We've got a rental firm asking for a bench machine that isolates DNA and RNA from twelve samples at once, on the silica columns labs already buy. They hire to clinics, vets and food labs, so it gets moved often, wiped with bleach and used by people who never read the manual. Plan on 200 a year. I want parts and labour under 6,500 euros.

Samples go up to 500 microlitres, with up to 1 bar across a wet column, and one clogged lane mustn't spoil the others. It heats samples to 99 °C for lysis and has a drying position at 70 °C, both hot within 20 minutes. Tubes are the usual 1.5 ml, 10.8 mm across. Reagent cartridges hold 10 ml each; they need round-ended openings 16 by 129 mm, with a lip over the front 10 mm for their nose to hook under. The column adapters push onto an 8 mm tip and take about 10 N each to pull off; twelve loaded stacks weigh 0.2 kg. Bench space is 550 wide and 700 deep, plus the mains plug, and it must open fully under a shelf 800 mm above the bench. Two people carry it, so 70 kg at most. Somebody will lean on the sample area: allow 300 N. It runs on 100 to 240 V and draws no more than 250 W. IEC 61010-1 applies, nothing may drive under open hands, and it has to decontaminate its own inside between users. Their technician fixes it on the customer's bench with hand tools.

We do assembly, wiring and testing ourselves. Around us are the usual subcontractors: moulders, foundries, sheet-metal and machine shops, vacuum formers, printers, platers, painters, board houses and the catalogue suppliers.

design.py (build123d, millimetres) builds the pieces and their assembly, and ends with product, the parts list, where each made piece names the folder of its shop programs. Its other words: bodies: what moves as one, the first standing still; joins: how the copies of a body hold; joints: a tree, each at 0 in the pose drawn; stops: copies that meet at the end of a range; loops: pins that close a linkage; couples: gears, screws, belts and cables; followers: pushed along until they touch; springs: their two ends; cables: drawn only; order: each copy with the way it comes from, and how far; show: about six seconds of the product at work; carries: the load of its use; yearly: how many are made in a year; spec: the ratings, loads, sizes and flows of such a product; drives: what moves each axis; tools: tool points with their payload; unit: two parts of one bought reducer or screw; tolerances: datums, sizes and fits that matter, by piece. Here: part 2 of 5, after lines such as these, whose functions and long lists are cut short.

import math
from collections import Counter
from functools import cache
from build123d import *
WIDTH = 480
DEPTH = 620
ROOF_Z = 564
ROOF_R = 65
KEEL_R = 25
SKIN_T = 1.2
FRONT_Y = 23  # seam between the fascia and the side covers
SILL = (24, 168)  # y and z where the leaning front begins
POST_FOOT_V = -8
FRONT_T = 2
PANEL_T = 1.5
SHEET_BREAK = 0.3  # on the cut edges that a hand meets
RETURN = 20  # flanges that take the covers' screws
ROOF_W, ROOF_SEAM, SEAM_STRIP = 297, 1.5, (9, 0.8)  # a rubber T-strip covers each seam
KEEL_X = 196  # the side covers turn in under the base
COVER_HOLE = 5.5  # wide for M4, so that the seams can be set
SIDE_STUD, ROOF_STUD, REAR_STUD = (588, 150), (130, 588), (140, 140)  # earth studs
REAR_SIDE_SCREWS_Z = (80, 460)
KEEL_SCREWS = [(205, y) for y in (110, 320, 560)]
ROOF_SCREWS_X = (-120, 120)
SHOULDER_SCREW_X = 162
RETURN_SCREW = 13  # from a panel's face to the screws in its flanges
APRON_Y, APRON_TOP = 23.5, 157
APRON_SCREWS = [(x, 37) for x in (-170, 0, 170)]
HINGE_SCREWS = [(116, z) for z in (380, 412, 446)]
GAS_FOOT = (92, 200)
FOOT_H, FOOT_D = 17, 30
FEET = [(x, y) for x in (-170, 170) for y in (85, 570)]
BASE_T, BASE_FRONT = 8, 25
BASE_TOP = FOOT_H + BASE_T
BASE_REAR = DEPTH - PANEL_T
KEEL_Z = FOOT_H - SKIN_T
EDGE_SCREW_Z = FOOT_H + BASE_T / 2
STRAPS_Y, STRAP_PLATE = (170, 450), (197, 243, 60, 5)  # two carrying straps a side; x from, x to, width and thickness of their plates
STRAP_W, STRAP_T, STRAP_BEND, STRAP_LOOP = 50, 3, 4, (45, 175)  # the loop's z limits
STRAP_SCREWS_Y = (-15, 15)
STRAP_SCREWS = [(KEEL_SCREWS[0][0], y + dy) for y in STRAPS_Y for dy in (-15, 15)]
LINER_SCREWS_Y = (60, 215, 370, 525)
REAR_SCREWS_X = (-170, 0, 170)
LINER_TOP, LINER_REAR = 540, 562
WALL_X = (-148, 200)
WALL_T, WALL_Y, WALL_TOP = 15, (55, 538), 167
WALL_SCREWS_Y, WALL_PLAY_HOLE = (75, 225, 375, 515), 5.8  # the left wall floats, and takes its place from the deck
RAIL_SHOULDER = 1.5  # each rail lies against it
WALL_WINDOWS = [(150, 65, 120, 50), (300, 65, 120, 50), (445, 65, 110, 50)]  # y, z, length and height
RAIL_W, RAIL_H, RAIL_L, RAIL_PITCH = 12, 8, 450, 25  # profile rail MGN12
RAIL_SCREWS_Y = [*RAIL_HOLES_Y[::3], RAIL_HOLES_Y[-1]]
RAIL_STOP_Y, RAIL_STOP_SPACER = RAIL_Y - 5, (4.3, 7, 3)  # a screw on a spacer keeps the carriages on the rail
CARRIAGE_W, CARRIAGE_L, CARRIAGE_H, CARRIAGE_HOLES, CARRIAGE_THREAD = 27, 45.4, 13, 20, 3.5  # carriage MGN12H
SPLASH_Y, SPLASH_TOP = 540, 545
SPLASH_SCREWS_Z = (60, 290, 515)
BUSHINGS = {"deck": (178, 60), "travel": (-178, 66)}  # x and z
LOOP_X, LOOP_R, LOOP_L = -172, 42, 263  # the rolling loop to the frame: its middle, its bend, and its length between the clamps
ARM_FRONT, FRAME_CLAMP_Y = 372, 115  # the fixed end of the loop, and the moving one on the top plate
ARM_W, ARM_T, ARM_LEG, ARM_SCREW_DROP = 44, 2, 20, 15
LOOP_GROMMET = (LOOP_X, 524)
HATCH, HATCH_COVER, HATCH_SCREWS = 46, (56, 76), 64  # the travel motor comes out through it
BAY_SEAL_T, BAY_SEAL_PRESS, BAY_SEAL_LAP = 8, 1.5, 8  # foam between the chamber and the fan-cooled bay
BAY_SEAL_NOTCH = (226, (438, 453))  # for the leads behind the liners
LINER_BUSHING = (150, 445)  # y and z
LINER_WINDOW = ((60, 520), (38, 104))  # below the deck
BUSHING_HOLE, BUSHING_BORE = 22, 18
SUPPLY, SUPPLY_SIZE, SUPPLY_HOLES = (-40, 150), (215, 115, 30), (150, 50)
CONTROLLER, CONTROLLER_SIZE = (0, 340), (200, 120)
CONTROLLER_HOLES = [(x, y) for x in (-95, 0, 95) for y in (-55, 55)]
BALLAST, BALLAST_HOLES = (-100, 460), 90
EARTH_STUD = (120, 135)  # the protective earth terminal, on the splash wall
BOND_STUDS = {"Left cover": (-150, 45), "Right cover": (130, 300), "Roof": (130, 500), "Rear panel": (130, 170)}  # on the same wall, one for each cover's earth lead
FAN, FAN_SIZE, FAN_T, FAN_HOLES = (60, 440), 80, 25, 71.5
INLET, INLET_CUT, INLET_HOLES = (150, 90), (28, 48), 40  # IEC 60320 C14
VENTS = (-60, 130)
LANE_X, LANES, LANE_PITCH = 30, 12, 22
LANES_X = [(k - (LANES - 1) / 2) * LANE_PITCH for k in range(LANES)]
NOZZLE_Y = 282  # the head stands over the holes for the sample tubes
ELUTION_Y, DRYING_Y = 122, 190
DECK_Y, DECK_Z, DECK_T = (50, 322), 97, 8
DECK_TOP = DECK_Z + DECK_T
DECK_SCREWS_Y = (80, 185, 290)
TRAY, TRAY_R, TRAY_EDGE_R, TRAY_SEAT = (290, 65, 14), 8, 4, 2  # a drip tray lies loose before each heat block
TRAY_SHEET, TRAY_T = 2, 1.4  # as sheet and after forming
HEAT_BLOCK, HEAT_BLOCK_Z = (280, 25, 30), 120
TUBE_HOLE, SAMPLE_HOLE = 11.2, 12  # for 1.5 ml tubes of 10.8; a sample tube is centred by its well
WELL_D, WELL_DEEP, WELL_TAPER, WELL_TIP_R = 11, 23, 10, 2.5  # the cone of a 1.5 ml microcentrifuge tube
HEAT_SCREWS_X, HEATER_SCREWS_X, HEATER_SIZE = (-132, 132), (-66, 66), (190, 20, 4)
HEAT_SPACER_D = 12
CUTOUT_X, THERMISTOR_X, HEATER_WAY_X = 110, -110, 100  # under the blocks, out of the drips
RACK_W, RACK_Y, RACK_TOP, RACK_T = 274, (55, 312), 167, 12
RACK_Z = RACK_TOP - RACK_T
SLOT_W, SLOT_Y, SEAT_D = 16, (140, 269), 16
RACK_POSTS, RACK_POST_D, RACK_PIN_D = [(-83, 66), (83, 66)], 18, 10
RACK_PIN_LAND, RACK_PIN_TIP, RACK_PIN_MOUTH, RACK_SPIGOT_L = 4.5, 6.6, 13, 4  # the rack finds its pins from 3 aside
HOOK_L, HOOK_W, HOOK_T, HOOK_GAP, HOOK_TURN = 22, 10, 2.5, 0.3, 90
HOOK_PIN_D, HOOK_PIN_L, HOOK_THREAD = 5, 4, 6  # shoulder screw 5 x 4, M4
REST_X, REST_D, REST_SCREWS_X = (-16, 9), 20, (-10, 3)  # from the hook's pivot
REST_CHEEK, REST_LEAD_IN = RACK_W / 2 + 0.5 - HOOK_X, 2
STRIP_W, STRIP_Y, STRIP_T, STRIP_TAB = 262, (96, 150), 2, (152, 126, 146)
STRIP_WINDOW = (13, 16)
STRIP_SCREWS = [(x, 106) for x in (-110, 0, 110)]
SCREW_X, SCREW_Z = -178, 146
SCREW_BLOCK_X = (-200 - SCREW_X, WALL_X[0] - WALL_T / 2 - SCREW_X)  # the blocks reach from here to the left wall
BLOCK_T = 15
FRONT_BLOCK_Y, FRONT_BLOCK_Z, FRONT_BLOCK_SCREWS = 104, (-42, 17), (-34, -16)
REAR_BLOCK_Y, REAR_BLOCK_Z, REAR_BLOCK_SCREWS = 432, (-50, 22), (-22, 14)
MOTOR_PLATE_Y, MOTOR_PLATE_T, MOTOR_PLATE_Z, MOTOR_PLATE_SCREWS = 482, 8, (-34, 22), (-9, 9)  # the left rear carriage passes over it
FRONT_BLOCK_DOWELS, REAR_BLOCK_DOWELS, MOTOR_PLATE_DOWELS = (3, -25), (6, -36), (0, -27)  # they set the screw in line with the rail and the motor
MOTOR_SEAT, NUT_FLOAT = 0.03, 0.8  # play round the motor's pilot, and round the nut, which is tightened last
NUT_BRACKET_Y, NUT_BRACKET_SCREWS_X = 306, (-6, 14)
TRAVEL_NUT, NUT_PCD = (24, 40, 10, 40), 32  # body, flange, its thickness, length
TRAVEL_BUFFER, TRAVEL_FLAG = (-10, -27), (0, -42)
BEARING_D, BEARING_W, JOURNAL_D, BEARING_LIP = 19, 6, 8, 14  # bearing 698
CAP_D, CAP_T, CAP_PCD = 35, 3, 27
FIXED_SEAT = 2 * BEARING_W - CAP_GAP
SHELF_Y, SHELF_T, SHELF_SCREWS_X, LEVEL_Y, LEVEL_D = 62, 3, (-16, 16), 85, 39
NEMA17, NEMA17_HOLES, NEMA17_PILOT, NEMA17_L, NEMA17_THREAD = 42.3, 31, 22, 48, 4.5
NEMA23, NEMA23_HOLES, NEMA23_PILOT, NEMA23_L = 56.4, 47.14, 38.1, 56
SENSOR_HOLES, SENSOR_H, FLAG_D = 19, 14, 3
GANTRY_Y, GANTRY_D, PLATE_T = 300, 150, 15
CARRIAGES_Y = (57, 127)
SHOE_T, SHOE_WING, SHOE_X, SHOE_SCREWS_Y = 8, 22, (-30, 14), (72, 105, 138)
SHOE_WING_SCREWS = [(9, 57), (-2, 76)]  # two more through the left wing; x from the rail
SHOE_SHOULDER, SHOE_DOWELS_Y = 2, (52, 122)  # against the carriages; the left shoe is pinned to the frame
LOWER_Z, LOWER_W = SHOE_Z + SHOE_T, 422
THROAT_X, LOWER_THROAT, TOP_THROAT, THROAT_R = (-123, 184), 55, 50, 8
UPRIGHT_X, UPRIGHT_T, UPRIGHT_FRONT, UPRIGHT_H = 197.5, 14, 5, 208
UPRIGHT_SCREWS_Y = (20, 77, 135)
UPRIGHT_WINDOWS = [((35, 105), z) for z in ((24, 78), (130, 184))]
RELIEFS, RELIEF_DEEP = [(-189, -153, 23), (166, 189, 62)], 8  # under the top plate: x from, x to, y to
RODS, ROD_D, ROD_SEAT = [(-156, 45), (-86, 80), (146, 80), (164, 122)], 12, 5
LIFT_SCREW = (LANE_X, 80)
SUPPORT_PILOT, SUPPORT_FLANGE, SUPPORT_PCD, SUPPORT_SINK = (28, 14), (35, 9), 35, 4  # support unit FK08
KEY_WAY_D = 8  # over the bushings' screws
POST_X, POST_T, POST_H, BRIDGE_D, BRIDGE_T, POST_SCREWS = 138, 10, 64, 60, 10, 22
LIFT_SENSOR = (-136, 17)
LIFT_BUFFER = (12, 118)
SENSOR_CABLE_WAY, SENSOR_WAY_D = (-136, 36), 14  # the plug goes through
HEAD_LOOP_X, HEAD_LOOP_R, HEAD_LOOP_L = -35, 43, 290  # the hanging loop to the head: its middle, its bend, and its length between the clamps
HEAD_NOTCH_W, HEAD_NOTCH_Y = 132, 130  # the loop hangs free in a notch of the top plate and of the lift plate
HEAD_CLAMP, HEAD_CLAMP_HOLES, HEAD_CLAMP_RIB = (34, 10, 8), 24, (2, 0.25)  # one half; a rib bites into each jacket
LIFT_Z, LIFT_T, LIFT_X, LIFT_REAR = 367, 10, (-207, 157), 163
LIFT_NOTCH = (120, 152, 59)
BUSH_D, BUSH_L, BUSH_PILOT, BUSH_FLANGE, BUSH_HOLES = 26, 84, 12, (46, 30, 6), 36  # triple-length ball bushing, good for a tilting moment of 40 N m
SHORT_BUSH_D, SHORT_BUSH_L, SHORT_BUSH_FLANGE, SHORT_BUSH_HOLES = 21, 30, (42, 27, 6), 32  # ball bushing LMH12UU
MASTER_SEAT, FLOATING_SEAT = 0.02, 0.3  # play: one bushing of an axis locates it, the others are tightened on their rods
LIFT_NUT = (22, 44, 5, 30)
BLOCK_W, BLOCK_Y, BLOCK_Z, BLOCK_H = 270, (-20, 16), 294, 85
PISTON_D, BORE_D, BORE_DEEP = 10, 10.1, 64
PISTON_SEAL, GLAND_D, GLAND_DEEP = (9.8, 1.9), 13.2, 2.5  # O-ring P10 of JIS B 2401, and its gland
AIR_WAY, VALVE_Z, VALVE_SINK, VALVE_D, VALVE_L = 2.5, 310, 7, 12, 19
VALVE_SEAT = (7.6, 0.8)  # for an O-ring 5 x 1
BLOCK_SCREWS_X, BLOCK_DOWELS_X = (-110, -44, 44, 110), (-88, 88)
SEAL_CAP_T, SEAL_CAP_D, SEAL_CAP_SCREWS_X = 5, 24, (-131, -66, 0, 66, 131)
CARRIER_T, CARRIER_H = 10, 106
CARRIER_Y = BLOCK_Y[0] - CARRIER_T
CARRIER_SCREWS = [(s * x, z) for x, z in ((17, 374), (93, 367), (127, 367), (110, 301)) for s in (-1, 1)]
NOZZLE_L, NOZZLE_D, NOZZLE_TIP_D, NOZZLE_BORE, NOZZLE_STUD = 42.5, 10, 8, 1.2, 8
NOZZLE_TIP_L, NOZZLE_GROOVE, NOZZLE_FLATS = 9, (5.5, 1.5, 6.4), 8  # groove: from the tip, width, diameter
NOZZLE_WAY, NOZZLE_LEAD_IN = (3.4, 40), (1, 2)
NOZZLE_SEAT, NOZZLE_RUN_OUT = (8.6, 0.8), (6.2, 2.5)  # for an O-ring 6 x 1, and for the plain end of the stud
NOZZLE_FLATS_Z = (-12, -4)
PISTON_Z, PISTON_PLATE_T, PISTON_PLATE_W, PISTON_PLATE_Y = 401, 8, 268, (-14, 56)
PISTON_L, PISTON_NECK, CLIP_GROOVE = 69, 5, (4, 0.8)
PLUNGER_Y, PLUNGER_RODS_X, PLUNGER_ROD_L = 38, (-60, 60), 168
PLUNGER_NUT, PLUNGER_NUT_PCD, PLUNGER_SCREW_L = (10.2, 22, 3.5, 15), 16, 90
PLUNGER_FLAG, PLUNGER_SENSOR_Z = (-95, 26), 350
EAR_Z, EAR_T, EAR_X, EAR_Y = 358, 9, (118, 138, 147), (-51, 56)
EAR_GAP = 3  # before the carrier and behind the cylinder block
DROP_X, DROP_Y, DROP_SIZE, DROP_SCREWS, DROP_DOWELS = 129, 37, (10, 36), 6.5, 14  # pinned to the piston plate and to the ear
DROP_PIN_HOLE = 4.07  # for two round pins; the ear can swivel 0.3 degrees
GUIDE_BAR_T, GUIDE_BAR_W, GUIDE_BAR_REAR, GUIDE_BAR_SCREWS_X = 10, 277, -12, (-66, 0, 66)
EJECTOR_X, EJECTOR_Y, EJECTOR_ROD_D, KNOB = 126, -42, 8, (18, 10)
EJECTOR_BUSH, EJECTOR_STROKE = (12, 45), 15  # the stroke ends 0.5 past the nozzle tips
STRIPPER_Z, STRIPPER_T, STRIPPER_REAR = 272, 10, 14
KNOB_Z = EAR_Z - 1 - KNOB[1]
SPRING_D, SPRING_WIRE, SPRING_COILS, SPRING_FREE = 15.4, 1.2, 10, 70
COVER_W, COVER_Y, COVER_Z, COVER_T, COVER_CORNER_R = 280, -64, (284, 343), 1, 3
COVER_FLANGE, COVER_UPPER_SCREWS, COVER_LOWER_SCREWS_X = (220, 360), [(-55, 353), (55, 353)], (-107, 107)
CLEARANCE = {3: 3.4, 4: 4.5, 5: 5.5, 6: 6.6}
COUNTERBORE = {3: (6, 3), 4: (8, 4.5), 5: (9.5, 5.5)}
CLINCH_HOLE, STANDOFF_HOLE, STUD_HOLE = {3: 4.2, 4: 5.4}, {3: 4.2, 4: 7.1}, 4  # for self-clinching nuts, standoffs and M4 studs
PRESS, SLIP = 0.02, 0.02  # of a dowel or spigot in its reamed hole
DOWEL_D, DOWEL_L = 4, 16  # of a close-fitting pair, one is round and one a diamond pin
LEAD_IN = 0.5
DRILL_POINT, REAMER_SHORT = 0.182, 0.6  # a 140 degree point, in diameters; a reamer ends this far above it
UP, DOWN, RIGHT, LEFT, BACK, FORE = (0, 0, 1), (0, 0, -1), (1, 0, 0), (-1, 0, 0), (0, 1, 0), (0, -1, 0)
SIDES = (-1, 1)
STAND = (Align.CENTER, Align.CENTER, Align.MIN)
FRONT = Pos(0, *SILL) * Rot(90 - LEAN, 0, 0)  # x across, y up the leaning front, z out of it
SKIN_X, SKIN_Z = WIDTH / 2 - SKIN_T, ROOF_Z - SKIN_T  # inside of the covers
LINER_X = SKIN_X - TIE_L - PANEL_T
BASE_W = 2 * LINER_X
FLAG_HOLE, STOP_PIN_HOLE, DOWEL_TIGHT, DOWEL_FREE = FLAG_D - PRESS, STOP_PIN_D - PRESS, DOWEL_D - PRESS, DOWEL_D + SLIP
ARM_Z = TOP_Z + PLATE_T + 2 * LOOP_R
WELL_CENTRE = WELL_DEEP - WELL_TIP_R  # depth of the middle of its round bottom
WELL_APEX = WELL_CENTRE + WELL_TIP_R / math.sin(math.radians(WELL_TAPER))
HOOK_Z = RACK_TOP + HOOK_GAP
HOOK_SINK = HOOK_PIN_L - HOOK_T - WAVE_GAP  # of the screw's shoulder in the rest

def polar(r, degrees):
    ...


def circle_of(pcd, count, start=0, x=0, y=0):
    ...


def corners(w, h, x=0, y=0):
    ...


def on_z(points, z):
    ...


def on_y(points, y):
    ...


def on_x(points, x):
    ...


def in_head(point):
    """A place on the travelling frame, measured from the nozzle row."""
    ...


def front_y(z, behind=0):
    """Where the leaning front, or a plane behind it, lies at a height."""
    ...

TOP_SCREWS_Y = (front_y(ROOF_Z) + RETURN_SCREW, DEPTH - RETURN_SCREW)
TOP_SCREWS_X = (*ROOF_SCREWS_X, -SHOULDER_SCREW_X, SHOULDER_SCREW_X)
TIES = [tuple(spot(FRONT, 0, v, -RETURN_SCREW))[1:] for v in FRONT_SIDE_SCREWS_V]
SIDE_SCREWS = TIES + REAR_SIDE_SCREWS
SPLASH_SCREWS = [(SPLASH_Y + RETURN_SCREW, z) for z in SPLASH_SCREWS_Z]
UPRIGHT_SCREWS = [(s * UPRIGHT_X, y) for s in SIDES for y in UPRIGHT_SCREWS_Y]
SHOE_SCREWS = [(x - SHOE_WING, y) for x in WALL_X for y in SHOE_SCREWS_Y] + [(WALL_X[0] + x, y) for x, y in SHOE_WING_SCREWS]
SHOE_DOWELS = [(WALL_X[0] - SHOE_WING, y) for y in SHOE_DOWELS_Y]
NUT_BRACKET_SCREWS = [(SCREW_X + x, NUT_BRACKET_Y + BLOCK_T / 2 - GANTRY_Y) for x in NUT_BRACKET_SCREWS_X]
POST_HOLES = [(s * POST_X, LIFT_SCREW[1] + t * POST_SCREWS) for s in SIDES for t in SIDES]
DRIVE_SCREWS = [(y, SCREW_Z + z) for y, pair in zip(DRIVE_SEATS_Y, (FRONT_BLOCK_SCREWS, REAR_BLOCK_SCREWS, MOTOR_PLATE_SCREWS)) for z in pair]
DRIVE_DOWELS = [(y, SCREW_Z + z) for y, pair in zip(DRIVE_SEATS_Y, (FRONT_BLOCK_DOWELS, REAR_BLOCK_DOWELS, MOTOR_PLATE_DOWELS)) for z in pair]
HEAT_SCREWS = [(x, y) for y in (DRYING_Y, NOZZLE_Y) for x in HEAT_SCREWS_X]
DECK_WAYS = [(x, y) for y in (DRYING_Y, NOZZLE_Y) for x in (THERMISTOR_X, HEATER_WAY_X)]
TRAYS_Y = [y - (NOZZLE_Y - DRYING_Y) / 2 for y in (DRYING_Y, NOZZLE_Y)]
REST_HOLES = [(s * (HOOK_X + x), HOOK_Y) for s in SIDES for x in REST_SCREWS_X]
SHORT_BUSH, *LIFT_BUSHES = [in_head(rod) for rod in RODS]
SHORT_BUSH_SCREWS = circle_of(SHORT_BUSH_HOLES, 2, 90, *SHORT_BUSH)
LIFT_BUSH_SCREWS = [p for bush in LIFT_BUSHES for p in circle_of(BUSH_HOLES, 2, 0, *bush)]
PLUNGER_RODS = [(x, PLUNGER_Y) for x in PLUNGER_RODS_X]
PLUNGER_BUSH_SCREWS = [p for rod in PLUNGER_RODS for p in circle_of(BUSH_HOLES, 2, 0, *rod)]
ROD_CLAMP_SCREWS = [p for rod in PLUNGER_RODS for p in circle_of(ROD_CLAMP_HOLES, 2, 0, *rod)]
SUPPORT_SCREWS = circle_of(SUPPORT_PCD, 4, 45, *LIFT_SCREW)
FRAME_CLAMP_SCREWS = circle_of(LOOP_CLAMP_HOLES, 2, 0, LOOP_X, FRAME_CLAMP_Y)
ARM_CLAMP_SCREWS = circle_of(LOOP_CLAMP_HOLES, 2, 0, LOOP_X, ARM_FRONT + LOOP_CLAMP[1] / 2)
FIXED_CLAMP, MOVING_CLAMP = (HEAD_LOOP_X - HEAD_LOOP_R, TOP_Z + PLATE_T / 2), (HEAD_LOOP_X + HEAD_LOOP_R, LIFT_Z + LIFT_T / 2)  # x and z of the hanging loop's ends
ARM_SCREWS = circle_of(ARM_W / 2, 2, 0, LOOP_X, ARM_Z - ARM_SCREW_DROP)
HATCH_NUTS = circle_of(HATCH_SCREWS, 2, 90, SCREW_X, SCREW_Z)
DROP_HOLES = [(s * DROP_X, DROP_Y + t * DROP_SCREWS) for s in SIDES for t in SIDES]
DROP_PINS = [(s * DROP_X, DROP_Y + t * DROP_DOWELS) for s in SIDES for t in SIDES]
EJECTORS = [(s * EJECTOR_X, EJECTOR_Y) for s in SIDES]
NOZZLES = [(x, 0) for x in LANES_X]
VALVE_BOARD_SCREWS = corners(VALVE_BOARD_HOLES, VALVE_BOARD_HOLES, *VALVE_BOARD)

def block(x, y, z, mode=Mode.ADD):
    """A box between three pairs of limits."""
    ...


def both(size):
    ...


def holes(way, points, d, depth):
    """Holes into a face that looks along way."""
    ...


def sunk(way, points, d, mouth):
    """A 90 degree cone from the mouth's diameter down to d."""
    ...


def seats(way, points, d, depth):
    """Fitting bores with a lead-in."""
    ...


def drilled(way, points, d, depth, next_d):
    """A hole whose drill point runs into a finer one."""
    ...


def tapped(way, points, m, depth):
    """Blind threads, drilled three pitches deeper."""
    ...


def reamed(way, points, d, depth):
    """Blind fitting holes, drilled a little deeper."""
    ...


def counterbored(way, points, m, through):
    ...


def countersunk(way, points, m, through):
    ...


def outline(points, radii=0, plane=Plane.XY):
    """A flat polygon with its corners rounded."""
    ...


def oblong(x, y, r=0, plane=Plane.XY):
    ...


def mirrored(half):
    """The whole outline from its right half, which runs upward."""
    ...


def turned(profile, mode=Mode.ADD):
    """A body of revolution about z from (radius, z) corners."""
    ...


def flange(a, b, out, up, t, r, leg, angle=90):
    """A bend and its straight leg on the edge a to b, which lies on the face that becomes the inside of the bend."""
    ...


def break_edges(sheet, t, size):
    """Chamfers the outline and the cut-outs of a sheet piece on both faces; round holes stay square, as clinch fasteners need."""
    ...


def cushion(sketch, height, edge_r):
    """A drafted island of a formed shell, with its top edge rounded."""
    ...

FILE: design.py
def make_right_cover(edge_break=SHEET_BREAK):
    t, knee_x, knee_z = SKIN_T, WIDTH / 2 - KEEL_R, KEEL_Z + KEEL_R
    with BuildPart() as cover:
        block((SKIN_X, WIDTH / 2), (FRONT_Y, DEPTH), (knee_z, ROOF_Z - ROOF_R))
        flange((SKIN_X, FRONT_Y, knee_z), (SKIN_X, DEPTH, knee_z), DOWN, LEFT, t, KEEL_R - t, knee_x - KEEL_X)
        flange((SKIN_X, FRONT_Y, ROOF_Z - ROOF_R), (SKIN_X, DEPTH, ROOF_Z - ROOF_R), UP, LEFT, t, ROOF_R - t, (WIDTH - ROOF_W) / 2 - ROOF_R - ROOF_SEAM)
        split(bisect_by=Plane(FRONT), keep=Keep.BOTTOM)
        holes(RIGHT, on_x(SIDE_SCREWS, WIDTH / 2), COVER_HOLE, t)
        holes(RIGHT, on_x([SIDE_STUD], WIDTH / 2), STUD_HOLE, t)
        holes(UP, [(SHOULDER_SCREW_X, y, ROOF_Z) for y in TOP_SCREWS_Y], COVER_HOLE, t)
        holes(DOWN, on_z(KEEL_SCREWS, KEEL_Z), COVER_HOLE, t)
        holes(DOWN, on_z(STRAP_SCREWS, KEEL_Z), COVER_HOLE + 1, t)
        break_edges(cover, t, edge_break)
    return cover.part


def make_left_cover(edge_break=SHEET_BREAK):
    with BuildPart() as cover:
        add(make_right_cover(edge_break))
        mirror(about=Plane.YZ, mode=Mode.REPLACE)
    return cover.part


def make_roof(edge_break=SHEET_BREAK):
    t, front, x = SKIN_T, front_y(ROOF_Z), ROOF_W / 2
    flat, y0, y1 = x - 2 * t, front + RETURN + 8, DEPTH - RETURN - 8
    with BuildPart() as roof:
        half = [(x, front), (x, y0 - 2), (flat - 1, y0 - 2), (flat - 1, y0), (flat, y0), (flat, y1), (flat - 1, y1), (flat - 1, y1 + 2), (x, y1 + 2), (x, DEPTH)]
        extrude(outline(mirrored(half)), -t)
        for s in SIDES:
            flange((s * flat, y0, -t), (s * flat, y1, -t), (s, 0, 0), DOWN, t, t, 8)
        holes(UP, [(x, y, 0) for x in ROOF_SCREWS_X for y in TOP_SCREWS_Y], COVER_HOLE, t)
        holes(UP, on_z([ROOF_STUD], 0), STUD_HOLE, t)
        break_edges(roof, t, edge_break)
    return roof.part


def make_rear_panel(edge_break=SHEET_BREAK):
    """Outer face on y = 0."""
    t, x, top, low = PANEL_T, SKIN_X - 0.3, SKIN_Z - 0.3, FOOT_H + 0.3
    flat_x, flat_top, knee_x, z0, z1 = SKIN_X - 2 * t, SKIN_Z - 2 * t, WIDTH / 2 - ROOF_R, KEEL_Z + KEEL_R + 4, ROOF_Z - ROOF_R - 4
    half = [(x, low), (x, z0 - 2), (flat_x - 1, z0 - 2), (flat_x - 1, z0), (flat_x, z0), (flat_x, z1), (flat_x - 1, z1), (flat_x - 1, z1 + 2), (x, z1 + 2), (x, top),
            (knee_x - 2, top), (knee_x - 2, flat_top - 1), (knee_x - 4, flat_top - 1), (knee_x - 4, flat_top)]
    radii = [KEEL_R - SKIN_T, *[0] * 8, ROOF_R - SKIN_T, *[0] * 4]
    with BuildPart() as panel:
        extrude(outline(mirrored(half), radii + radii[::-1], Plane.XZ), t)
        for s in SIDES:
            flange((s * flat_x, -t, z0), (s * flat_x, -t, z1), (s, 0, 0), FORE, t, t, RETURN - 2 * t)
            holes((s, 0, 0), [(s * SKIN_X, -RETURN_SCREW, z) for z in REAR_SIDE_SCREWS_Z], CLINCH_HOLE[4], t)
        flange((4 - knee_x, -t, flat_top), (knee_x - 4, -t, flat_top), UP, FORE, t, t, RETURN - 2 * t)
        holes(UP, [(x, -RETURN_SCREW, SKIN_Z) for x in TOP_SCREWS_X], CLINCH_HOLE[4], t)
        with BuildSketch(Plane.XZ):
            with Locations(INLET):
                RectangleRounded(*INLET_CUT, 2)
            for k in range(-4, 5):
                with Locations((FAN[0], FAN[1] + 8 * k)):
                    SlotOverall(2 * math.sqrt((FAN_SIZE / 2 - 2) ** 2 - (8 * k) ** 2), 5)
            with Locations(VENTS), GridLocations(70, 10, 3, 7):
                SlotOverall(60, 5)
        extrude(amount=t, mode=Mode.SUBTRACT)
        holes(BACK, on_y([(x, EDGE_SCREW_Z) for x in REAR_SCREWS_X], 0), CLEARANCE[3], t)
        holes(BACK, on_y(circle_of(INLET_HOLES, 2, 0, *INLET), 0), CLINCH_HOLE[3], t)
        holes(BACK, on_y([REAR_STUD], 0), STUD_HOLE, t)
        holes(BACK, on_y(corners(FAN_HOLES, FAN_HOLES, *FAN), 0), CLEARANCE[4], t)
        break_edges(panel, t, edge_break)
    return panel.part


# ================================================================ chassis
def make_base_plate():
    t = BASE_T
    with BuildPart() as base:
        extrude(oblong(both(BASE_W), (BASE_FRONT, BASE_REAR), 2), t)
        holes(DOWN, [(WALL_X[0], y, 0) for y in WALL_SCREWS_Y], WALL_PLAY_HOLE, t)
        countersunk(DOWN, [(WALL_X[1], y, 0) for y in WALL_SCREWS_Y], 5, t)
        holes(UP, on_z(FEET, t), 6, t)
        holes(UP, on_z(APRON_SCREWS, t), 4, t)
        holes(UP, [(s * x, y, t) for s in SIDES for x, y in KEEL_SCREWS], 4, t)
        holes(UP, [(s * x, y, t) for s in SIDES for x, y in STRAP_SCREWS], 5, t)
        for s in SIDES:
            tapped((s, 0, 0), [(s * LINER_X, y, t / 2) for y in LINER_SCREWS_Y], 3, 8)
        tapped(BACK, [(x, BASE_REAR, t / 2) for x in REAR_SCREWS_X], 3, 8)
    return base.part


def rail_seat():
    """Seen from the side."""
    h = WALL_TOP - BASE_TOP
    return oblong((WALL_Y[0] - 12, WALL_Y[1] + 12), (h, h + 16), 6, Plane.YZ.offset(-RAIL_W / 2))


def make_rail_wall():
    """Both walls have the holes for the travel drive, so that either goes on either side."""
    t, h = WALL_T, WALL_TOP - BASE_TOP
    side = Plane.YZ.offset(-t / 2)
    with BuildPart() as wall:
        extrude(oblong(WALL_Y, (0, h + RAIL_SHOULDER), 0, side), t)
        extrude(rail_seat(), t, mode=Mode.SUBTRACT)
        for y, z, length, height in WALL_WINDOWS:
            extrude(oblong((y - length / 2, y + length / 2), (z - BASE_TOP - height / 2, z - BASE_TOP + height / 2), 10, side), t, mode=Mode.SUBTRACT)
        through = DRIVE_SCREWS + [(y, DECK_Z + DECK_T / 2) for y in DECK_SCREWS_Y]
        holes(RIGHT, [(t / 2, y, z - BASE_TOP) for y, z in through], CLEARANCE[4], t)
        holes(LEFT, [(-t / 2, y, z - BASE_TOP) for y, z in DRIVE_DOWELS], DOWEL_FREE, DOWEL_L / 2 + 0.5)
        tapped(DOWN, [(0, y, 0) for y in WALL_SCREWS_Y], 5, 10)
        tapped(UP, [(0, y, h) for y in RAIL_SCREWS_Y], 3, 8)
        tapped(UP, [(0, RAIL_STOP_Y, h)], 4, 10.5)
    return wall.part


def make_liner():
    """Mirror-bright side of the chamber, inner face on x = 0."""
    t, low, knee = PANEL_T, FOOT_H + 0.5, POST_FOOT_V + SILL[1]
    edge = lambda z: (front_y(z, FRONT_T + 0.5), z)
    with BuildPart() as liner:
        extrude(outline([(APRON_Y + 2, low), (LINER_REAR, low), (LINER_REAR, LINER_TOP), edge(LINER_TOP), edge(knee - 2), (APRON_Y + 2, knee - 2)], (2, 2, 5, 2, 0, 0), Plane.YZ), t)
        holes(RIGHT, on_x([(y, EDGE_SCREW_Z) for y in LINER_SCREWS_Y] + SPLASH_SCREWS, t), CLEARANCE[3] + 0.4, t)
        holes(RIGHT, on_x(TIES, t), COVER_HOLE, t)
        holes(RIGHT, on_x(HINGE_SCREWS, t), CLEARANCE[4], t)
        holes(RIGHT, on_x([GAS_FOOT], t), CLEARANCE[6], t)
        holes(RIGHT, on_x([LINER_BUSHING], t), BUSHING_HOLE, t)
        extrude(oblong(*LINER_WINDOW, 10, Plane.YZ), t, mode=Mode.SUBTRACT)
    return liner.part


def standoff_places():
    return [(CONTROLLER[0] + x, CONTROLLER[1] + z) for x, z in CONTROLLER_HOLES]


def make_splash_wall():
    """Front face on y = 0."""
    t, flat = PANEL_T, LINER_X - 2 * PANEL_T
    with BuildPart() as wall:
        block((-flat, flat), (0, t), (BASE_TOP, SPLASH_TOP))
        for s in SIDES:
            flange((s * flat, t, BASE_TOP), (s * flat, t, SPLASH_TOP), (s, 0, 0), BACK, t, t, RETURN - 2 * t)
            holes((s, 0, 0), [(s * LINER_X, RETURN_SCREW, z) for z in SPLASH_SCREWS_Z], CLINCH_HOLE[3], t)
        holes(FORE, on_y([*BUSHINGS.values(), LOOP_GROMMET], 0), BUSHING_HOLE, t)
        holes(FORE, on_y(corners(*SUPPLY_HOLES, *SUPPLY), 0), CLEARANCE[4], t)
        holes(FORE, on_y(standoff_places(), 0), STANDOFF_HOLE[3], t)
        holes(FORE, on_y([EARTH_STUD, *BOND_STUDS.values()], 0), STUD_HOLE, t)
        holes(FORE, on_y(circle_of(BALLAST_HOLES, 2, 0, *BALLAST) + HATCH_NUTS, 0), CLINCH_HOLE[3], t)
        holes(FORE, on_y(ARM_SCREWS, 0), CLEARANCE[3], t)
        extrude(oblong(*[[middle + v for v in both(HATCH)] for middle in (SCREW_X, SCREW_Z)], 2, Plane.XZ), -t, mode=Mode.SUBTRACT)
    return wall.part


def make_hatch_cover():
    with BuildPart() as cover:
        extrude(oblong(*map(both, HATCH_COVER), 4), PANEL_T)
        holes(UP, on_z(circle_of(HATCH_SCREWS, 2, 90), PANEL_T), CLEARANCE[3] + 0.4, PANEL_T)
    return cover.part


def make_strap_plate():
    """Takes the pull of a carrying strap out past the cover; x from the middle of the machine."""
    near, far, width, t = STRAP_PLATE
    with BuildPart() as plate:
        extrude(oblong((near, far), (KEEL_Z - t, KEEL_Z), (0, STRAP_BEND, 0, 0), Plane.XZ), width / 2, both=True)
        holes(DOWN, [(KEEL_SCREWS[0][0], y, KEEL_Z - t) for y in STRAP_SCREWS_Y], CLEARANCE[5], t)
    return plate.part


def make_loop_arm():
    """Carries the fixed end of the cable loop; top on z = 0, back on y = 0."""
    t, (left, right) = ARM_T, both(ARM_W)
    with BuildPart() as arm:
        extrude(oblong((left, right), (ARM_FRONT - SPLASH_Y, -2 * t), (2, 2, 0, 0)), -t)
        flange((left, -2 * t, -t), (right, -2 * t, -t), BACK, DOWN, t, t, ARM_LEG)
        holes(UP, [(x - LOOP_X, y - SPLASH_Y, 0) for x, y in ARM_CLAMP_SCREWS], CLINCH_HOLE[3], t)
        holes(BACK, [(x - LOOP_X, 0, z - ARM_Z) for x, z in ARM_SCREWS], CLINCH_HOLE[3], t)
    return arm.part


def make_bay_seal():
    """An arch round the liners and over the splash wall, as cut; the covers press it. Back on y = 0."""
    x, top, low, liner = SKIN_X + BAY_SEAL_PRESS, SKIN_Z + BAY_SEAL_PRESS, FOOT_H - BAY_SEAL_PRESS, LINER_X + PANEL_T
    grown, lap, (notch_x, notch_z) = BAY_SEAL_PRESS - SKIN_T, SPLASH_TOP - BAY_SEAL_LAP, BAY_SEAL_NOTCH
    with BuildPart() as arch:
        extrude(oblong((-x, x), (low, top), [r + grown for r in (KEEL_R, KEEL_R, ROOF_R, ROOF_R)], Plane.XZ), BAY_SEAL_T)
        extrude(outline(mirrored([(liner, 0), (liner, LINER_TOP), (LINER_X - 2, LINER_TOP), (LINER_X - 2, lap)]), plane=Plane.XZ), BAY_SEAL_T, mode=Mode.SUBTRACT)
        for s in SIDES:
            block((s * notch_x, s * x), (-BAY_SEAL_T, 0), notch_z, Mode.SUBTRACT)
            block((s * (ROOF_W / 2 - 2), s * (ROOF_W / 2 + 1)), (-BAY_SEAL_T, 0), (ROOF_Z - 11, top), Mode.SUBTRACT)
    return arch.part


# ================================================================ deck and rack; x from the middle of the lanes
def tray_seats():
    return [oblong(both(TRAY[0] - 1), [y + v for v in both(TRAY[1] - 1)], TRAY_R - 0.5, Plane.XY.offset(DECK_T)) for y in TRAYS_Y]


def make_deck():
    t, (left, right) = DECK_T, (WALL_X[0] + WALL_T / 2 - LANE_X, WALL_X[1] - WALL_T / 2 - LANE_X)
    with BuildPart() as deck:
        extrude(oblong((left, right), DECK_Y), t)
        for seat in tray_seats():
            extrude(seat, -TRAY_SEAT, mode=Mode.SUBTRACT)
        holes(UP, on_z(DECK_WAYS, t), BUSHING_HOLE, t)
        holes(UP, on_z(HEAT_SCREWS + RACK_POSTS + REST_HOLES, t), CLEARANCE[4], t)
        seats(UP, on_z(RACK_POSTS, t), RACK_PIN_D + SLIP, RACK_SPIGOT_L + 0.5)
        for way, x in ((LEFT, left), (RIGHT, right)):
            tapped(way, [(x, y, t / 2) for y in DECK_SCREWS_Y], 4, 11.5)
    return deck.part


def tray_form(wall=0):
    """The tray as a solid, bottom up; with a wall, the room inside it."""
    length, width, h = TRAY
    return cushion(oblong(both(length - 2 * wall), both(width - 2 * wall), TRAY_R - wall), h - wall, TRAY_EDGE_R - wall)


def make_drip_tray():
    with BuildPart() as tray:
        add(tray_form())
        add(tray_form(TRAY_T), mode=Mode.SUBTRACT)
    return tray.part


def make_heat_spacer():
    with BuildPart() as spacer:
        Cylinder(HEAT_SPACER_D / 2, HEAT_BLOCK_Z - DECK_TOP, align=STAND)
        chamfer(spacer.edges().filter_by(GeomType.CIRCLE), LEAD_IN)
        holes(DOWN, [(0, 0, 0)], CLEARANCE[4], HEAT_BLOCK_Z)
    return spacer.part


def well():
    """The room for one tube, its mouth on z = 0."""
    r, shoulder = WELL_D / 2, WELL_D / 2 / math.tan(math.radians(WELL_TAPER)) - WELL_APEX
    blend_r, blend_z = polar(WELL_TIP_R, -WELL_TAPER)
    with BuildPart() as room:
        with BuildSketch(Plane.XZ):
            with BuildLine():
                Polyline((0, -WELL_DEEP), (0, 0), (r + LEAD_IN, 0), (r, -LEAD_IN), (r, shoulder), (blend_r, blend_z - WELL_CENTRE))
                RadiusArc((blend_r, blend_z - WELL_CENTRE), (0, -WELL_DEEP), WELL_TIP_R)
            make_face()
        revolve(axis=Axis.Z)
    return room.part


def make_heat_block():
    length, depth, h = HEAT_BLOCK
    room = well()
    with BuildPart() as heat:
        Box(length, depth, h, align=STAND)
        with Locations(*on_z(NOZZLES, h)):
            add(room, mode=Mode.SUBTRACT)
        tapped(DOWN, [(x, 0, 0) for x in (*HEAT_SCREWS_X, CUTOUT_X)], 4, 9)
        tapped(DOWN, [(x, 0, 0) for x in (*HEATER_SCREWS_X, THERMISTOR_X)], 3, 7.5)
    return heat.part


def make_rack_post():
    """A spigot sets it in the deck; its pin ends below the rack's top, so that the thumb screw clamps the rack."""
    h, r, spigot, pin = RACK_Z - DECK_TOP, RACK_POST_D / 2, RACK_PIN_D / 2 - 0.01, RACK_PIN_D / 2 - 0.05
    low, top = -RACK_SPIGOT_L, h + RACK_T - 0.5
    with BuildPart() as post:
        turned([(0, low), (spigot - LEAD_IN, low), (spigot, low + LEAD_IN), (spigot, 0), (r - LEAD_IN, 0), (r, LEAD_IN), (r, h - LEAD_IN), (r - LEAD_IN, h),
                (pin, h), (pin, h + RACK_PIN_LAND), (RACK_PIN_TIP / 2, top), (0, top)])
        tapped(DOWN, [(0, 0, low)], 4, 13.5)
        tapped(UP, [(0, 0, top)], 4, 11)
    return post.part


def rest_step(x, z):
    """All that is cut away inboard of x, from the height z up."""
    return oblong((REST_X[0] - 8, x), both(REST_D + 16), 6, Plane.XY.offset(z - DECK_TOP))


def make_rack_rest():
    """Built round the hook's pivot. Its steps are the seat of the rack's rear corner, the bed of the hook, and the wall that stops the hook."""
    bed, lead = HOOK_Z - DECK_TOP, REST_LEAD_IN
    with BuildPart() as rest:
        block(REST_X, both(REST_D), (0, bed + HOOK_T))
        extrude(rest_step(HOOK_W / 2, HOOK_Z), bed, mode=Mode.SUBTRACT)
        extrude(rest_step(REST_CHEEK, RACK_Z), bed, mode=Mode.SUBTRACT)
        chamfer(rest.edges().filter_by(Axis.Y).sort_by_distance((REST_CHEEK, 0, bed))[0], lead)
        tapped(UP, [(0, 0, bed - HOOK_SINK)], 4, HOOK_THREAD + 2)
        holes(UP, [(0, 0, bed)], CLEARANCE[5], HOOK_SINK)
        tapped(DOWN, [(x, 0, 0) for x in REST_SCREWS_X], 4, 10)
    return rest.part


def make_rack_hook():
    """Shut, the square corner of its heel meets the wall of the rest; open, its side does. Turned over for the left side."""
    w = HOOK_W / 2
    with BuildPart() as hook:
        extrude(oblong((-HOOK_L, w), (-w, w), (3, 0, w + 1, 3)), HOOK_T / 2, both=True)
        holes(UP, [(0, 0, HOOK_T / 2)], HOOK_PIN_D + 0.2, HOOK_T)
    return hook.part


def make_rack():
    t = RACK_T
    with BuildPart() as rack:
        extrude(oblong(both(RACK_W), RACK_Y, 4), t)
        with BuildSketch():
            with Locations(*[(x, sum(SLOT_Y) / 2) for x in LANES_X]):
                SlotOverall(SLOT_Y[1] - SLOT_Y[0], SLOT_W, rotation=90)
        extrude(amount=t, mode=Mode.SUBTRACT)
        holes(UP, [(x, ELUTION_Y, t) for x in LANES_X], TUBE_HOLE, t)
        holes(UP, [(x, NOZZLE_Y, t) for x in LANES_X], SAMPLE_HOLE, t)
        holes(UP, [(x, NOZZLE_Y, t) for x in LANES_X], SEAT_D, 3)
        holes(DOWN, on_z(RACK_POSTS, 0), RACK_PIN_D + SLIP, t)
        sunk(DOWN, on_z(RACK_POSTS, 0), RACK_PIN_D + SLIP, RACK_PIN_MOUTH)
        holes(UP, on_z(STRIP_SCREWS, t), 3, t)
    return rack.part

def make_rack_strip(edge_break=SHEET_BREAK):
    """Overhangs the front end of each slot, where the nose of a cartridge hooks under it."""
    x, (near, far), (tab_x, tab_near, tab_far) = STRIP_W / 2, STRIP_Y, STRIP_TAB
    with BuildPart() as strip:
        half = [(x, near), (x, tab_near), (tab_x, tab_near), (tab_x, tab_far), (x, tab_far), (x, far)]
        extrude(outline(mirrored(half), [3, 2, 4, 4, 1, 2, 2, 1, 4, 4, 2, 3]), STRIP_T)
        with BuildSketch():
            with Locations(*[(x, ELUTION_Y) for x in LANES_X]):
                RectangleRounded(*STRIP_WINDOW, 3)
        extrude(amount=STRIP_T, mode=Mode.SUBTRACT)
        holes(UP, on_z(STRIP_SCREWS, STRIP_T), CLEARANCE[3], STRIP_T)
        break_edges(strip, STRIP_T, edge_break)
    return strip.part


# ================================================================ travel drive; built round the screw, front face on y = 0
def screw_block(z, thickness, wall_screws, wall_dowels):
    extrude(oblong(SCREW_BLOCK_X, z, (3, 0, 0, 3), Plane.XZ), -thickness)
    tapped(RIGHT, [(SCREW_BLOCK_X[1], thickness / 2, h) for h in wall_screws], 4, 11)
    reamed(RIGHT, [(SCREW_BLOCK_X[1], thickness / 2, h) for h in wall_dowels], DOWEL_TIGHT, DOWEL_L / 2)


def make_front_bearing_block():
    with BuildPart() as bearing:
        screw_block(FRONT_BLOCK_Z, BLOCK_T, FRONT_BLOCK_SCREWS, FRONT_BLOCK_DOWELS)
        holes(BACK, [(0, BLOCK_T, 0)], BEARING_LIP, BLOCK_T)
        seats(BACK, [(0, BLOCK_T, 0)], BEARING_D, BEARING_W + 1.5)
        holes(BACK, on_y([TRAVEL_BUFFER], BLOCK_T), 4, BLOCK_T)
        tapped(UP, [(x, BLOCK_T / 2, FRONT_BLOCK_Z[1]) for x in SHELF_SCREWS_X], 3, 6.5)
    return bearing.part


def make_rear_bearing_block():
    with BuildPart() as bearing:
        screw_block(REAR_BLOCK_Z, BLOCK_T, REAR_BLOCK_SCREWS, REAR_BLOCK_DOWELS)
        holes(FORE, [(0, 0, 0)], BEARING_LIP, BLOCK_T)
        seats(FORE, [(0, 0, 0)], BEARING_D, FIXED_SEAT)
        holes(FORE, on_y([TRAVEL_BUFFER], 0), 4, BLOCK_T)
        tapped(FORE, on_y(circle_of(CAP_PCD, 4) + circle_of(SENSOR_HOLES, 2, 0, *TRAVEL_FLAG), 0), 3, 7)
    return bearing.part


def make_motor_plate():
    with BuildPart() as plate:
        screw_block(MOTOR_PLATE_Z, MOTOR_PLATE_T, MOTOR_PLATE_SCREWS, MOTOR_PLATE_DOWELS)
        seats(BACK, [(0, MOTOR_PLATE_T, 0)], NEMA17_PILOT + MOTOR_SEAT, MOTOR_PLATE_T)
        holes(FORE, on_y(corners(NEMA17_HOLES, NEMA17_HOLES), 0), CLEARANCE[3], MOTOR_PLATE_T)
    return plate.part


def make_nut_bracket():
    left, right, low, top = SCREW_BLOCK_X[0], SCREW_BLOCK_X[1] - 1.5, TRAVEL_FLAG[1] - 6, LOWER_Z - SCREW_Z
    with BuildPart() as bracket:
        extrude(outline([(left, low), (right - 10, low), (right, low + 24), (right, top), (left, top)], (3, 3, 3, 0, 0), Plane.XZ), -BLOCK_T)
        seats(FORE, [(0, 0, 0)], TRAVEL_NUT[0] + NUT_FLOAT, BLOCK_T)
        holes(FORE, on_y(circle_of(NUT_PCD, 4, 45), 0), 4, BLOCK_T)
        holes(FORE, on_y([TRAVEL_FLAG], 0), FLAG_HOLE, BLOCK_T)
        tapped(UP, [(x, BLOCK_T / 2, top) for x in NUT_BRACKET_SCREWS_X], 4, 11)
    return bracket.part


def make_bearing_cap():
    with BuildPart() as cap:
        Cylinder(CAP_D / 2, CAP_T, align=STAND)
        holes(UP, [(0, 0, CAP_T)], BEARING_LIP + 2, CAP_T)
        holes(UP, on_z(circle_of(CAP_PCD, 4), CAP_T), CLEARANCE[3], CAP_T)
    return cap.part


def make_bearing_spacer():
    with BuildPart() as spacer:
        Cylinder(5.5, CAP_T + 1, align=STAND)
        holes(DOWN, [(0, 0, 0)], JOURNAL_D + 0.2, CAP_T + 1)
    return spacer.part


def make_level_shelf():
    near, far = SHELF_Y - FRONT_BLOCK_Y, BLOCK_T
    with BuildPart() as shelf:
        extrude(oblong((SCREW_BLOCK_X[0], SCREW_BLOCK_X[1] - 0.5), (near, far), (8, 8, 2, 2)), SHELF_T)
        holes(UP, [(x, BLOCK_T / 2, SHELF_T) for x in SHELF_SCREWS_X], CLEARANCE[3], SHELF_T)
    return shelf.part


# ================================================================ travelling frame
def carriage_seat():
    return oblong((-CARRIAGE_W / 2, SHOE_X[1] + 8), (CARRIAGES_Y[0] - 30, CARRIAGES_Y[1] + 30), 6)


def make_shoe():
    """Ties two carriages together; x from the rail."""
    t, whole = SHOE_T, SHOE_T + SHOE_SHOULDER
    with BuildPart() as shoe:
        extrude(oblong(SHOE_X, (CARRIAGES_Y[0] - 22, CARRIAGES_Y[1] + 22), 2, Plane.XY.offset(t)), -whole)
        extrude(carriage_seat(), -SHOE_SHOULDER, mode=Mode.SUBTRACT)
        counterbored(UP, [(*p, t) for y in CARRIAGES_Y for p in corners(CARRIAGE_HOLES, CARRIAGE_HOLES, 0, y)], 3, t)
        holes(UP, [(-SHOE_WING, y, t) for y in SHOE_SCREWS_Y] + on_z(SHOE_WING_SCREWS, t), 5, whole)
        reamed(UP, [(-SHOE_WING, y, t) for y in SHOE_DOWELS_Y], DOWEL_TIGHT, DOWEL_L / 2)
    return shoe.part


def throated(half_width, front, throat):
    """A plate with a throat in its front edge, for the head."""
    left, right = THROAT_X
    points = [(-half_width, front), (left, front), (left, throat), (right, throat), (right, front), (half_width, front), (half_width, GANTRY_D), (-half_width, GANTRY_D)]
    return outline(points, (0, 0, THROAT_R, THROAT_R, 0, 0, 0, 0))


def make_lower_plate():
    t = PLATE_T
    with BuildPart() as plate:
        extrude(throated(LOWER_W / 2, 0, LOWER_THROAT), t)
        seats(UP, on_z(RODS, t), ROD_D + 0.02, ROD_SEAT)
        counterbored(DOWN, on_z(RODS + UPRIGHT_SCREWS, 0), 5, t)
        counterbored(UP, on_z(SHOE_SCREWS, t), 5, t)
        holes(DOWN, on_z(SHOE_DOWELS, 0), DOWEL_FREE, DOWEL_L / 2 + 0.5)
        counterbored(UP, on_z(NUT_BRACKET_SCREWS, t), 4, t)
        holes(UP, on_z([LIFT_SCREW], t), BEARING_LIP, t)
        seats(UP, on_z([LIFT_SCREW], t), BEARING_D, BEARING_W + 1.5)
        holes(UP, on_z([LIFT_BUFFER], t), 4, t)
    return plate.part


def make_upright():
    with BuildPart() as upright:
        block(both(UPRIGHT_T), (UPRIGHT_FRONT, GANTRY_D), (0, UPRIGHT_H))
        for y, z in UPRIGHT_WINDOWS:
            extrude(oblong(y, z, 6, Plane.YZ), UPRIGHT_T, both=True, mode=Mode.SUBTRACT)
        for way, z in ((DOWN, 0), (UP, UPRIGHT_H)):
            tapped(way, [(0, y, z) for y in UPRIGHT_SCREWS_Y], 5, 12)
    return upright.part


def reliefs():
    return [oblong((x0, x1), (-10, y1), 6) for x0, x1, y1 in RELIEFS]


def loop_notch(x, y):
    """The room for the hanging loop, from the middle of its face."""
    return oblong([x + v for v in both(HEAD_NOTCH_W)], (y, y + 30), 6)


def make_top_plate():
    t = PLATE_T
    with BuildPart() as plate:
        extrude(throated(UPRIGHT_X + UPRIGHT_T / 2, UPRIGHT_FRONT, TOP_THROAT), t)
        extrude(loop_notch(HEAD_LOOP_X, HEAD_NOTCH_Y), t, mode=Mode.SUBTRACT)
        for relief in reliefs():
            extrude(relief, RELIEF_DEEP, mode=Mode.SUBTRACT)
        seats(DOWN, on_z(RODS, 0), ROD_D + 0.03, t)
        counterbored(UP, on_z(UPRIGHT_SCREWS, t), 5, t)
        counterbored(DOWN, on_z(POST_HOLES, 0), 4, t)
        seats(UP, on_z([LIFT_SCREW], t), SUPPORT_PILOT[0] + 0.06, t)
        tapped(UP, on_z(SUPPORT_SCREWS + FRAME_CLAMP_SCREWS, t), 3, 7)
        holes(UP, [(x + LANE_X, y + NOZZLE_Y - GANTRY_Y, t) for x, y in SHORT_BUSH_SCREWS + LIFT_BUSH_SCREWS], KEY_WAY_D, t)
        tapped(DOWN, on_z(circle_of(SENSOR_HOLES, 2, 0, *LIFT_SENSOR), 0), 3, 7)
        holes(DOWN, on_z([LIFT_BUFFER], 0), 4, t)
        tapped(BACK, on_y(circle_of(HEAD_CLAMP_HOLES, 2, 0, FIXED_CLAMP[0], t / 2), HEAD_NOTCH_Y), 3, 10.5)
        holes(UP, on_z([SENSOR_CABLE_WAY], t), SENSOR_WAY_D, t)
    return plate.part


def make_bridge_post():
    with BuildPart() as post:
        block(both(POST_T), both(BRIDGE_D), (0, POST_H))
        for way, z in ((DOWN, 0), (UP, POST_H)):
            tapped(way, [(0, s * POST_SCREWS, z) for s in SIDES], 4, 11.5)
    return post.part


def make_bridge():
    t = BRIDGE_T
    with BuildPart() as bridge:
        block(both(2 * POST_X + POST_T), both(BRIDGE_D), (0, t))
        holes(UP, on_z(corners(2 * POST_X, 2 * POST_SCREWS), t), CLEARANCE[4], t)
        seats(UP, [(LANE_X, 0, t)], NEMA23_PILOT + 0.1, t)
        holes(UP, on_z(corners(NEMA23_HOLES, NEMA23_HOLES, LANE_X), t), 4, t)
    return bridge.part


# ================================================================ head
def bush_seats(points, t):
    seats(UP, on_z(points[:1], t), BUSH_D + MASTER_SEAT, t)
    seats(UP, on_z(points[1:], t), BUSH_D + FLOATING_SEAT, t)


def make_lift_plate():
    t, (left, right), (inner, outer, back), front = LIFT_T, LIFT_X, LIFT_NOTCH, BLOCK_Y[1]
    edge = [(left, front), (-outer, front), (-outer, back), (-inner, back), (-inner, front), (inner, front), (inner, back), (right, back), (right, LIFT_REAR), (left, LIFT_REAR)]
    with BuildPart() as plate:
        extrude(outline(edge, (0, 0, 3.5, 3.5, 0, 0, 3.5, 0, 4, 4)), t)
        extrude(loop_notch(*in_head((HEAD_LOOP_X, HEAD_NOTCH_Y))), t, mode=Mode.SUBTRACT)
        bush_seats(LIFT_BUSHES, t)
        seats(UP, on_z([SHORT_BUSH], t), SHORT_BUSH_D + FLOATING_SEAT, t)
        seats(UP, on_z(PLUNGER_RODS, t), ROD_D + SLIP, t)
        holes(UP, on_z(ROD_CLAMP_SCREWS, t), 5, t)
        seats(UP, [(*in_head(LIFT_SCREW), t)], LIFT_NUT[0] + 0.4, t)
        seats(DOWN, [(0, PLUNGER_Y, 0)], NEMA17_PILOT + 0.2, t)
        holes(UP, on_z(SHORT_BUSH_SCREWS + LIFT_BUSH_SCREWS + circle_of(NUT_PCD, 4, 45, *in_head(LIFT_SCREW)), t), 4, t)
        counterbored(UP, on_z(corners(NEMA17_HOLES, NEMA17_HOLES, 0, PLUNGER_Y), t), 3, t)
        holes(UP, on_z(VALVE_BOARD_SCREWS, t), 3, t)
        holes(UP, on_z([PLUNGER_FLAG], t), CLEARANCE[4], t)
        holes(UP, on_z([in_head(LIFT_SENSOR)], t), FLAG_HOLE, t)
        tapped(BACK, on_z(circle_of(HEAD_CLAMP_HOLES, 2, 0, *in_head((MOVING_CLAMP[0], HEAD_NOTCH_Y))), t / 2), 3, 10.5)
        tapped(FORE, [(x, front, t / 2) for x in BLOCK_SCREWS_X], 5, 11.5)
        holes(FORE, [(x, front, t / 2) for x in BLOCK_DOWELS_X], DOWEL_FREE, DOWEL_L / 2 + 0.5)
    return plate.part


def make_cylinder_block():
    h, (front, rear) = BLOCK_H, BLOCK_Y
    ports = [(x, front, VALVE_Z - BLOCK_Z) for x in LANES_X]
    with BuildPart() as cylinder:
        block(both(BLOCK_W), BLOCK_Y, (0, h))
        drilled(UP, on_z(NOZZLES, h), BORE_D - 0.2, BORE_DEEP + REAMER_SHORT, AIR_WAY)
        holes(UP, on_z(NOZZLES, h), BORE_D, BORE_DEEP)
        holes(UP, on_z(NOZZLES, h), GLAND_D, GLAND_DEEP)
        holes(DOWN, on_z(NOZZLES, 0), AIR_WAY, h - BORE_DEEP + 2)
        tapped(DOWN, on_z(NOZZLES, 0), 6, NOZZLE_STUD + 1.5)
        holes(DOWN, on_z(NOZZLES, 0), *NOZZLE_SEAT)
        holes(DOWN, on_z(NOZZLES, 0), *NOZZLE_RUN_OUT)
        holes(FORE, ports, AIR_WAY, -front)
        tapped(FORE, ports, 5, VALVE_SINK + 6.5)
        holes(FORE, ports, VALVE_D + 0.5, VALVE_SINK)
        holes(FORE, ports, VALVE_SEAT[0], VALVE_SINK + VALVE_SEAT[1])
        holes(FORE, [(x, front, LIFT_Z + LIFT_T / 2 - BLOCK_Z) for x in BLOCK_SCREWS_X], CLEARANCE[5], rear - front)
        holes(FORE, [(x, front, LIFT_Z + LIFT_T / 2 - BLOCK_Z) for x in BLOCK_SCREWS_X], COUNTERBORE[5][0], 6)
        reamed(BACK, [(x, rear, LIFT_Z + LIFT_T / 2 - BLOCK_Z) for x in BLOCK_DOWELS_X], DOWEL_TIGHT, DOWEL_L / 2)
        tapped(FORE, [(x, front, z - BLOCK_Z) for x, z in CARRIER_SCREWS], 4, 8)
        tapped(UP, [(x, 0, h) for x in SEAL_CAP_SCREWS_X], 3, 8.5)
        tapped(BACK, on_y(circle_of(SENSOR_HOLES, 2, 0, PLUNGER_FLAG[0], PLUNGER_SENSOR_Z - BLOCK_Z), rear), 3, 6.5)
    return cylinder.part


def make_seal_cap():
    t = SEAL_CAP_T
    with BuildPart() as cap:
        extrude(oblong(both(BLOCK_W + 2), both(SEAL_CAP_D), 3), t)
        seats(UP, on_z(NOZZLES, t), BORE_D + 0.2, t)
        countersunk(UP, [(x, 0, t) for x in SEAL_CAP_SCREWS_X], 3, t)
    return cap.part


def make_piston():
    """Shoulder on z = 0; the neck floats in the piston plate under an E-clip."""
    r, neck, groove = PISTON_D / 2 - 0.01, PISTON_NECK / 2, PISTON_PLATE_T + 0.1
    root, over = CLIP_GROOVE[0] / 2, groove + CLIP_GROOVE[1]
    with BuildPart() as piston:
        turned([(0, -PISTON_L), (r - 0.6, -PISTON_L), (r, 2 - PISTON_L), (r, -0.3), (r - 0.3, 0), (neck, 0), (neck, groove), (root, groove), (root, over), (neck, over),
                (neck, groove + 2.5), (neck - 0.4, groove + 2.9), (0, groove + 2.9)])
    return piston.part


def make_nozzle():
    """Shoulder on z = 0; the tip takes the filter adapter."""
    r, tip, bore, (at, width, root) = NOZZLE_D / 2, NOZZLE_TIP_D / 2, NOZZLE_BORE / 2, NOZZLE_GROOVE
    end = -NOZZLE_L
    with BuildPart() as nozzle:
        turned([(bore, end), (tip - NOZZLE_LEAD_IN[0], end), (tip, end + NOZZLE_LEAD_IN[1]), (tip, end + at), (root / 2, end + at), (root / 2, end + at + width), (tip, end + at + width), (tip, end + NOZZLE_TIP_L),
                (r, end + NOZZLE_TIP_L + 2), (r, 0), (3, 0), (3, NOZZLE_STUD - 0.7), (2.3, NOZZLE_STUD), (bore, NOZZLE_STUD)])
        drilled(UP, [(0, 0, NOZZLE_STUD)], *NOZZLE_WAY, NOZZLE_BORE)
        for s in SIDES:
            block((s * NOZZLE_FLATS / 2, s * NOZZLE_D), both(NOZZLE_D), NOZZLE_FLATS_Z, Mode.SUBTRACT)
    return nozzle.part


def make_piston_plate():
    t = PISTON_PLATE_T
    with BuildPart() as plate:
        extrude(oblong(both(PISTON_PLATE_W), PISTON_PLATE_Y, 3), t)
        holes(UP, on_z(NOZZLES, t), CLEARANCE[5], t)
        bush_seats(PLUNGER_RODS, t)
        holes(UP, on_z(PLUNGER_BUSH_SCREWS, t), 4, t)
        holes(UP, [(0, PLUNGER_Y, t)], PLUNGER_NUT[0] + 0.3, t)
        holes(UP, on_z(circle_of(PLUNGER_NUT_PCD, 4, 0, 0, PLUNGER_Y), t), CLEARANCE[3], t)
        holes(UP, on_z(DROP_HOLES, t), CLEARANCE[4], t)
        holes(UP, on_z(DROP_PINS, t), DROP_PIN_HOLE, t)
        holes(UP, on_z([PLUNGER_FLAG], t), FLAG_HOLE, t)
    return plate.part


def make_drop_block():
    h = PISTON_Z - EAR_Z - EAR_T
    with BuildPart() as drop:
        extrude(oblong(both(DROP_SIZE[0]), both(DROP_SIZE[1]), 2), h)
        holes(UP, [(0, s * DROP_SCREWS, h) for s in SIDES], CLEARANCE[4], h)
        holes(UP, [(0, s * DROP_DOWELS, h) for s in SIDES], DOWEL_TIGHT, h)
    return drop.part


def make_ear():
    """Reaches round the end of the carrier to the ejector knob; turned over for the left side."""
    (tip, inner, outer), (front, rear) = EAR_X, EAR_Y
    root, near, far = DROP_X - DROP_SIZE[0] / 2 - 1, CARRIER_Y - EAR_GAP, BLOCK_Y[1] + EAR_GAP
    with BuildPart() as ear:
        edge = [(tip, front), (outer, front), (outer, rear), (root, rear), (root, far), (inner, far), (inner, near), (tip, near)]
        extrude(outline(edge, (2, 2, 3, 3, 0, 3.5, 3.5, 0)), EAR_T / 2, both=True)
        holes(UP, [(DROP_X, DROP_Y + s * DROP_SCREWS, EAR_T / 2) for s in SIDES], 4, EAR_T)
        holes(UP, [(DROP_X, DROP_Y + s * DROP_DOWELS, EAR_T / 2) for s in SIDES], DROP_PIN_HOLE, EAR_T)
    return ear.part


def make_carrier():
    """Front face on y = 0."""
    t = CARRIER_T
    with BuildPart() as carrier:
        block(both(BLOCK_W), (0, t), (0, CARRIER_H))
        holes(FORE, [(x, 0, VALVE_Z - BLOCK_Z) for x in LANES_X], VALVE_D + 1, t)
        counterbored(FORE, [(x, 0, z - BLOCK_Z) for x, z in CARRIER_SCREWS], 4, t)
        holes(FORE, [(x, 0, z - BLOCK_Z) for x, z in COVER_UPPER_SCREWS], 3, t)
        tapped(DOWN, [(x, t / 2, 0) for x in GUIDE_BAR_SCREWS_X], 4, 11.5)
    return carrier.part


def make_guide_bar():
    t, front = GUIDE_BAR_T, COVER_Y + COVER_T
    with BuildPart() as bar:
        block(both(GUIDE_BAR_W), (front, GUIDE_BAR_REAR), (0, t))
        seats(UP, on_z(EJECTORS, t), EJECTOR_BUSH[0], t)
        counterbored(DOWN, [(x, CARRIER_Y + CARRIER_T / 2, 0) for x in GUIDE_BAR_SCREWS_X], 4, t)
        tapped(FORE, [(x, front, t / 2) for x in COVER_LOWER_SCREWS_X], 3, 6.5)
    return bar.part


def make_ejector_bush():
    """Pressed into the guide bar."""
    d, length = EJECTOR_BUSH
    with BuildPart() as bush:
        Cylinder(d / 2 + 0.02, length, align=STAND)
        chamfer(bush.edges().filter_by(GeomType.CIRCLE), LEAD_IN)
        holes(DOWN, [(0, 0, 0)], EJECTOR_ROD_D, length)
    return bush.part


def make_ejector_rod():
    r, knob, h = EJECTOR_ROD_D / 2 - 0.025, KNOB[0] / 2, KNOB_Z - STRIPPER_Z - STRIPPER_T
    with BuildPart() as rod:
        turned([(0, 0), (r - LEAD_IN, 0), (r, LEAD_IN), (r, h), (knob - LEAD_IN, h), (knob, h + LEAD_IN), (knob, h + KNOB[1] - 1), (knob - 1, h + KNOB[1]), (0, h + KNOB[1])])
        tapped(DOWN, [(0, 0, 0)], 4, 8)
    return rod.part


def make_ejector_spring():
    # The room that the coil takes up
    with BuildPart() as spring:
        Cylinder(SPRING_D / 2, KNOB_Z - BLOCK_Z, align=STAND)
        holes(DOWN, [(0, 0, 0)], SPRING_D - 2 * SPRING_WIRE, KNOB_Z - BLOCK_Z)
    return spring.part
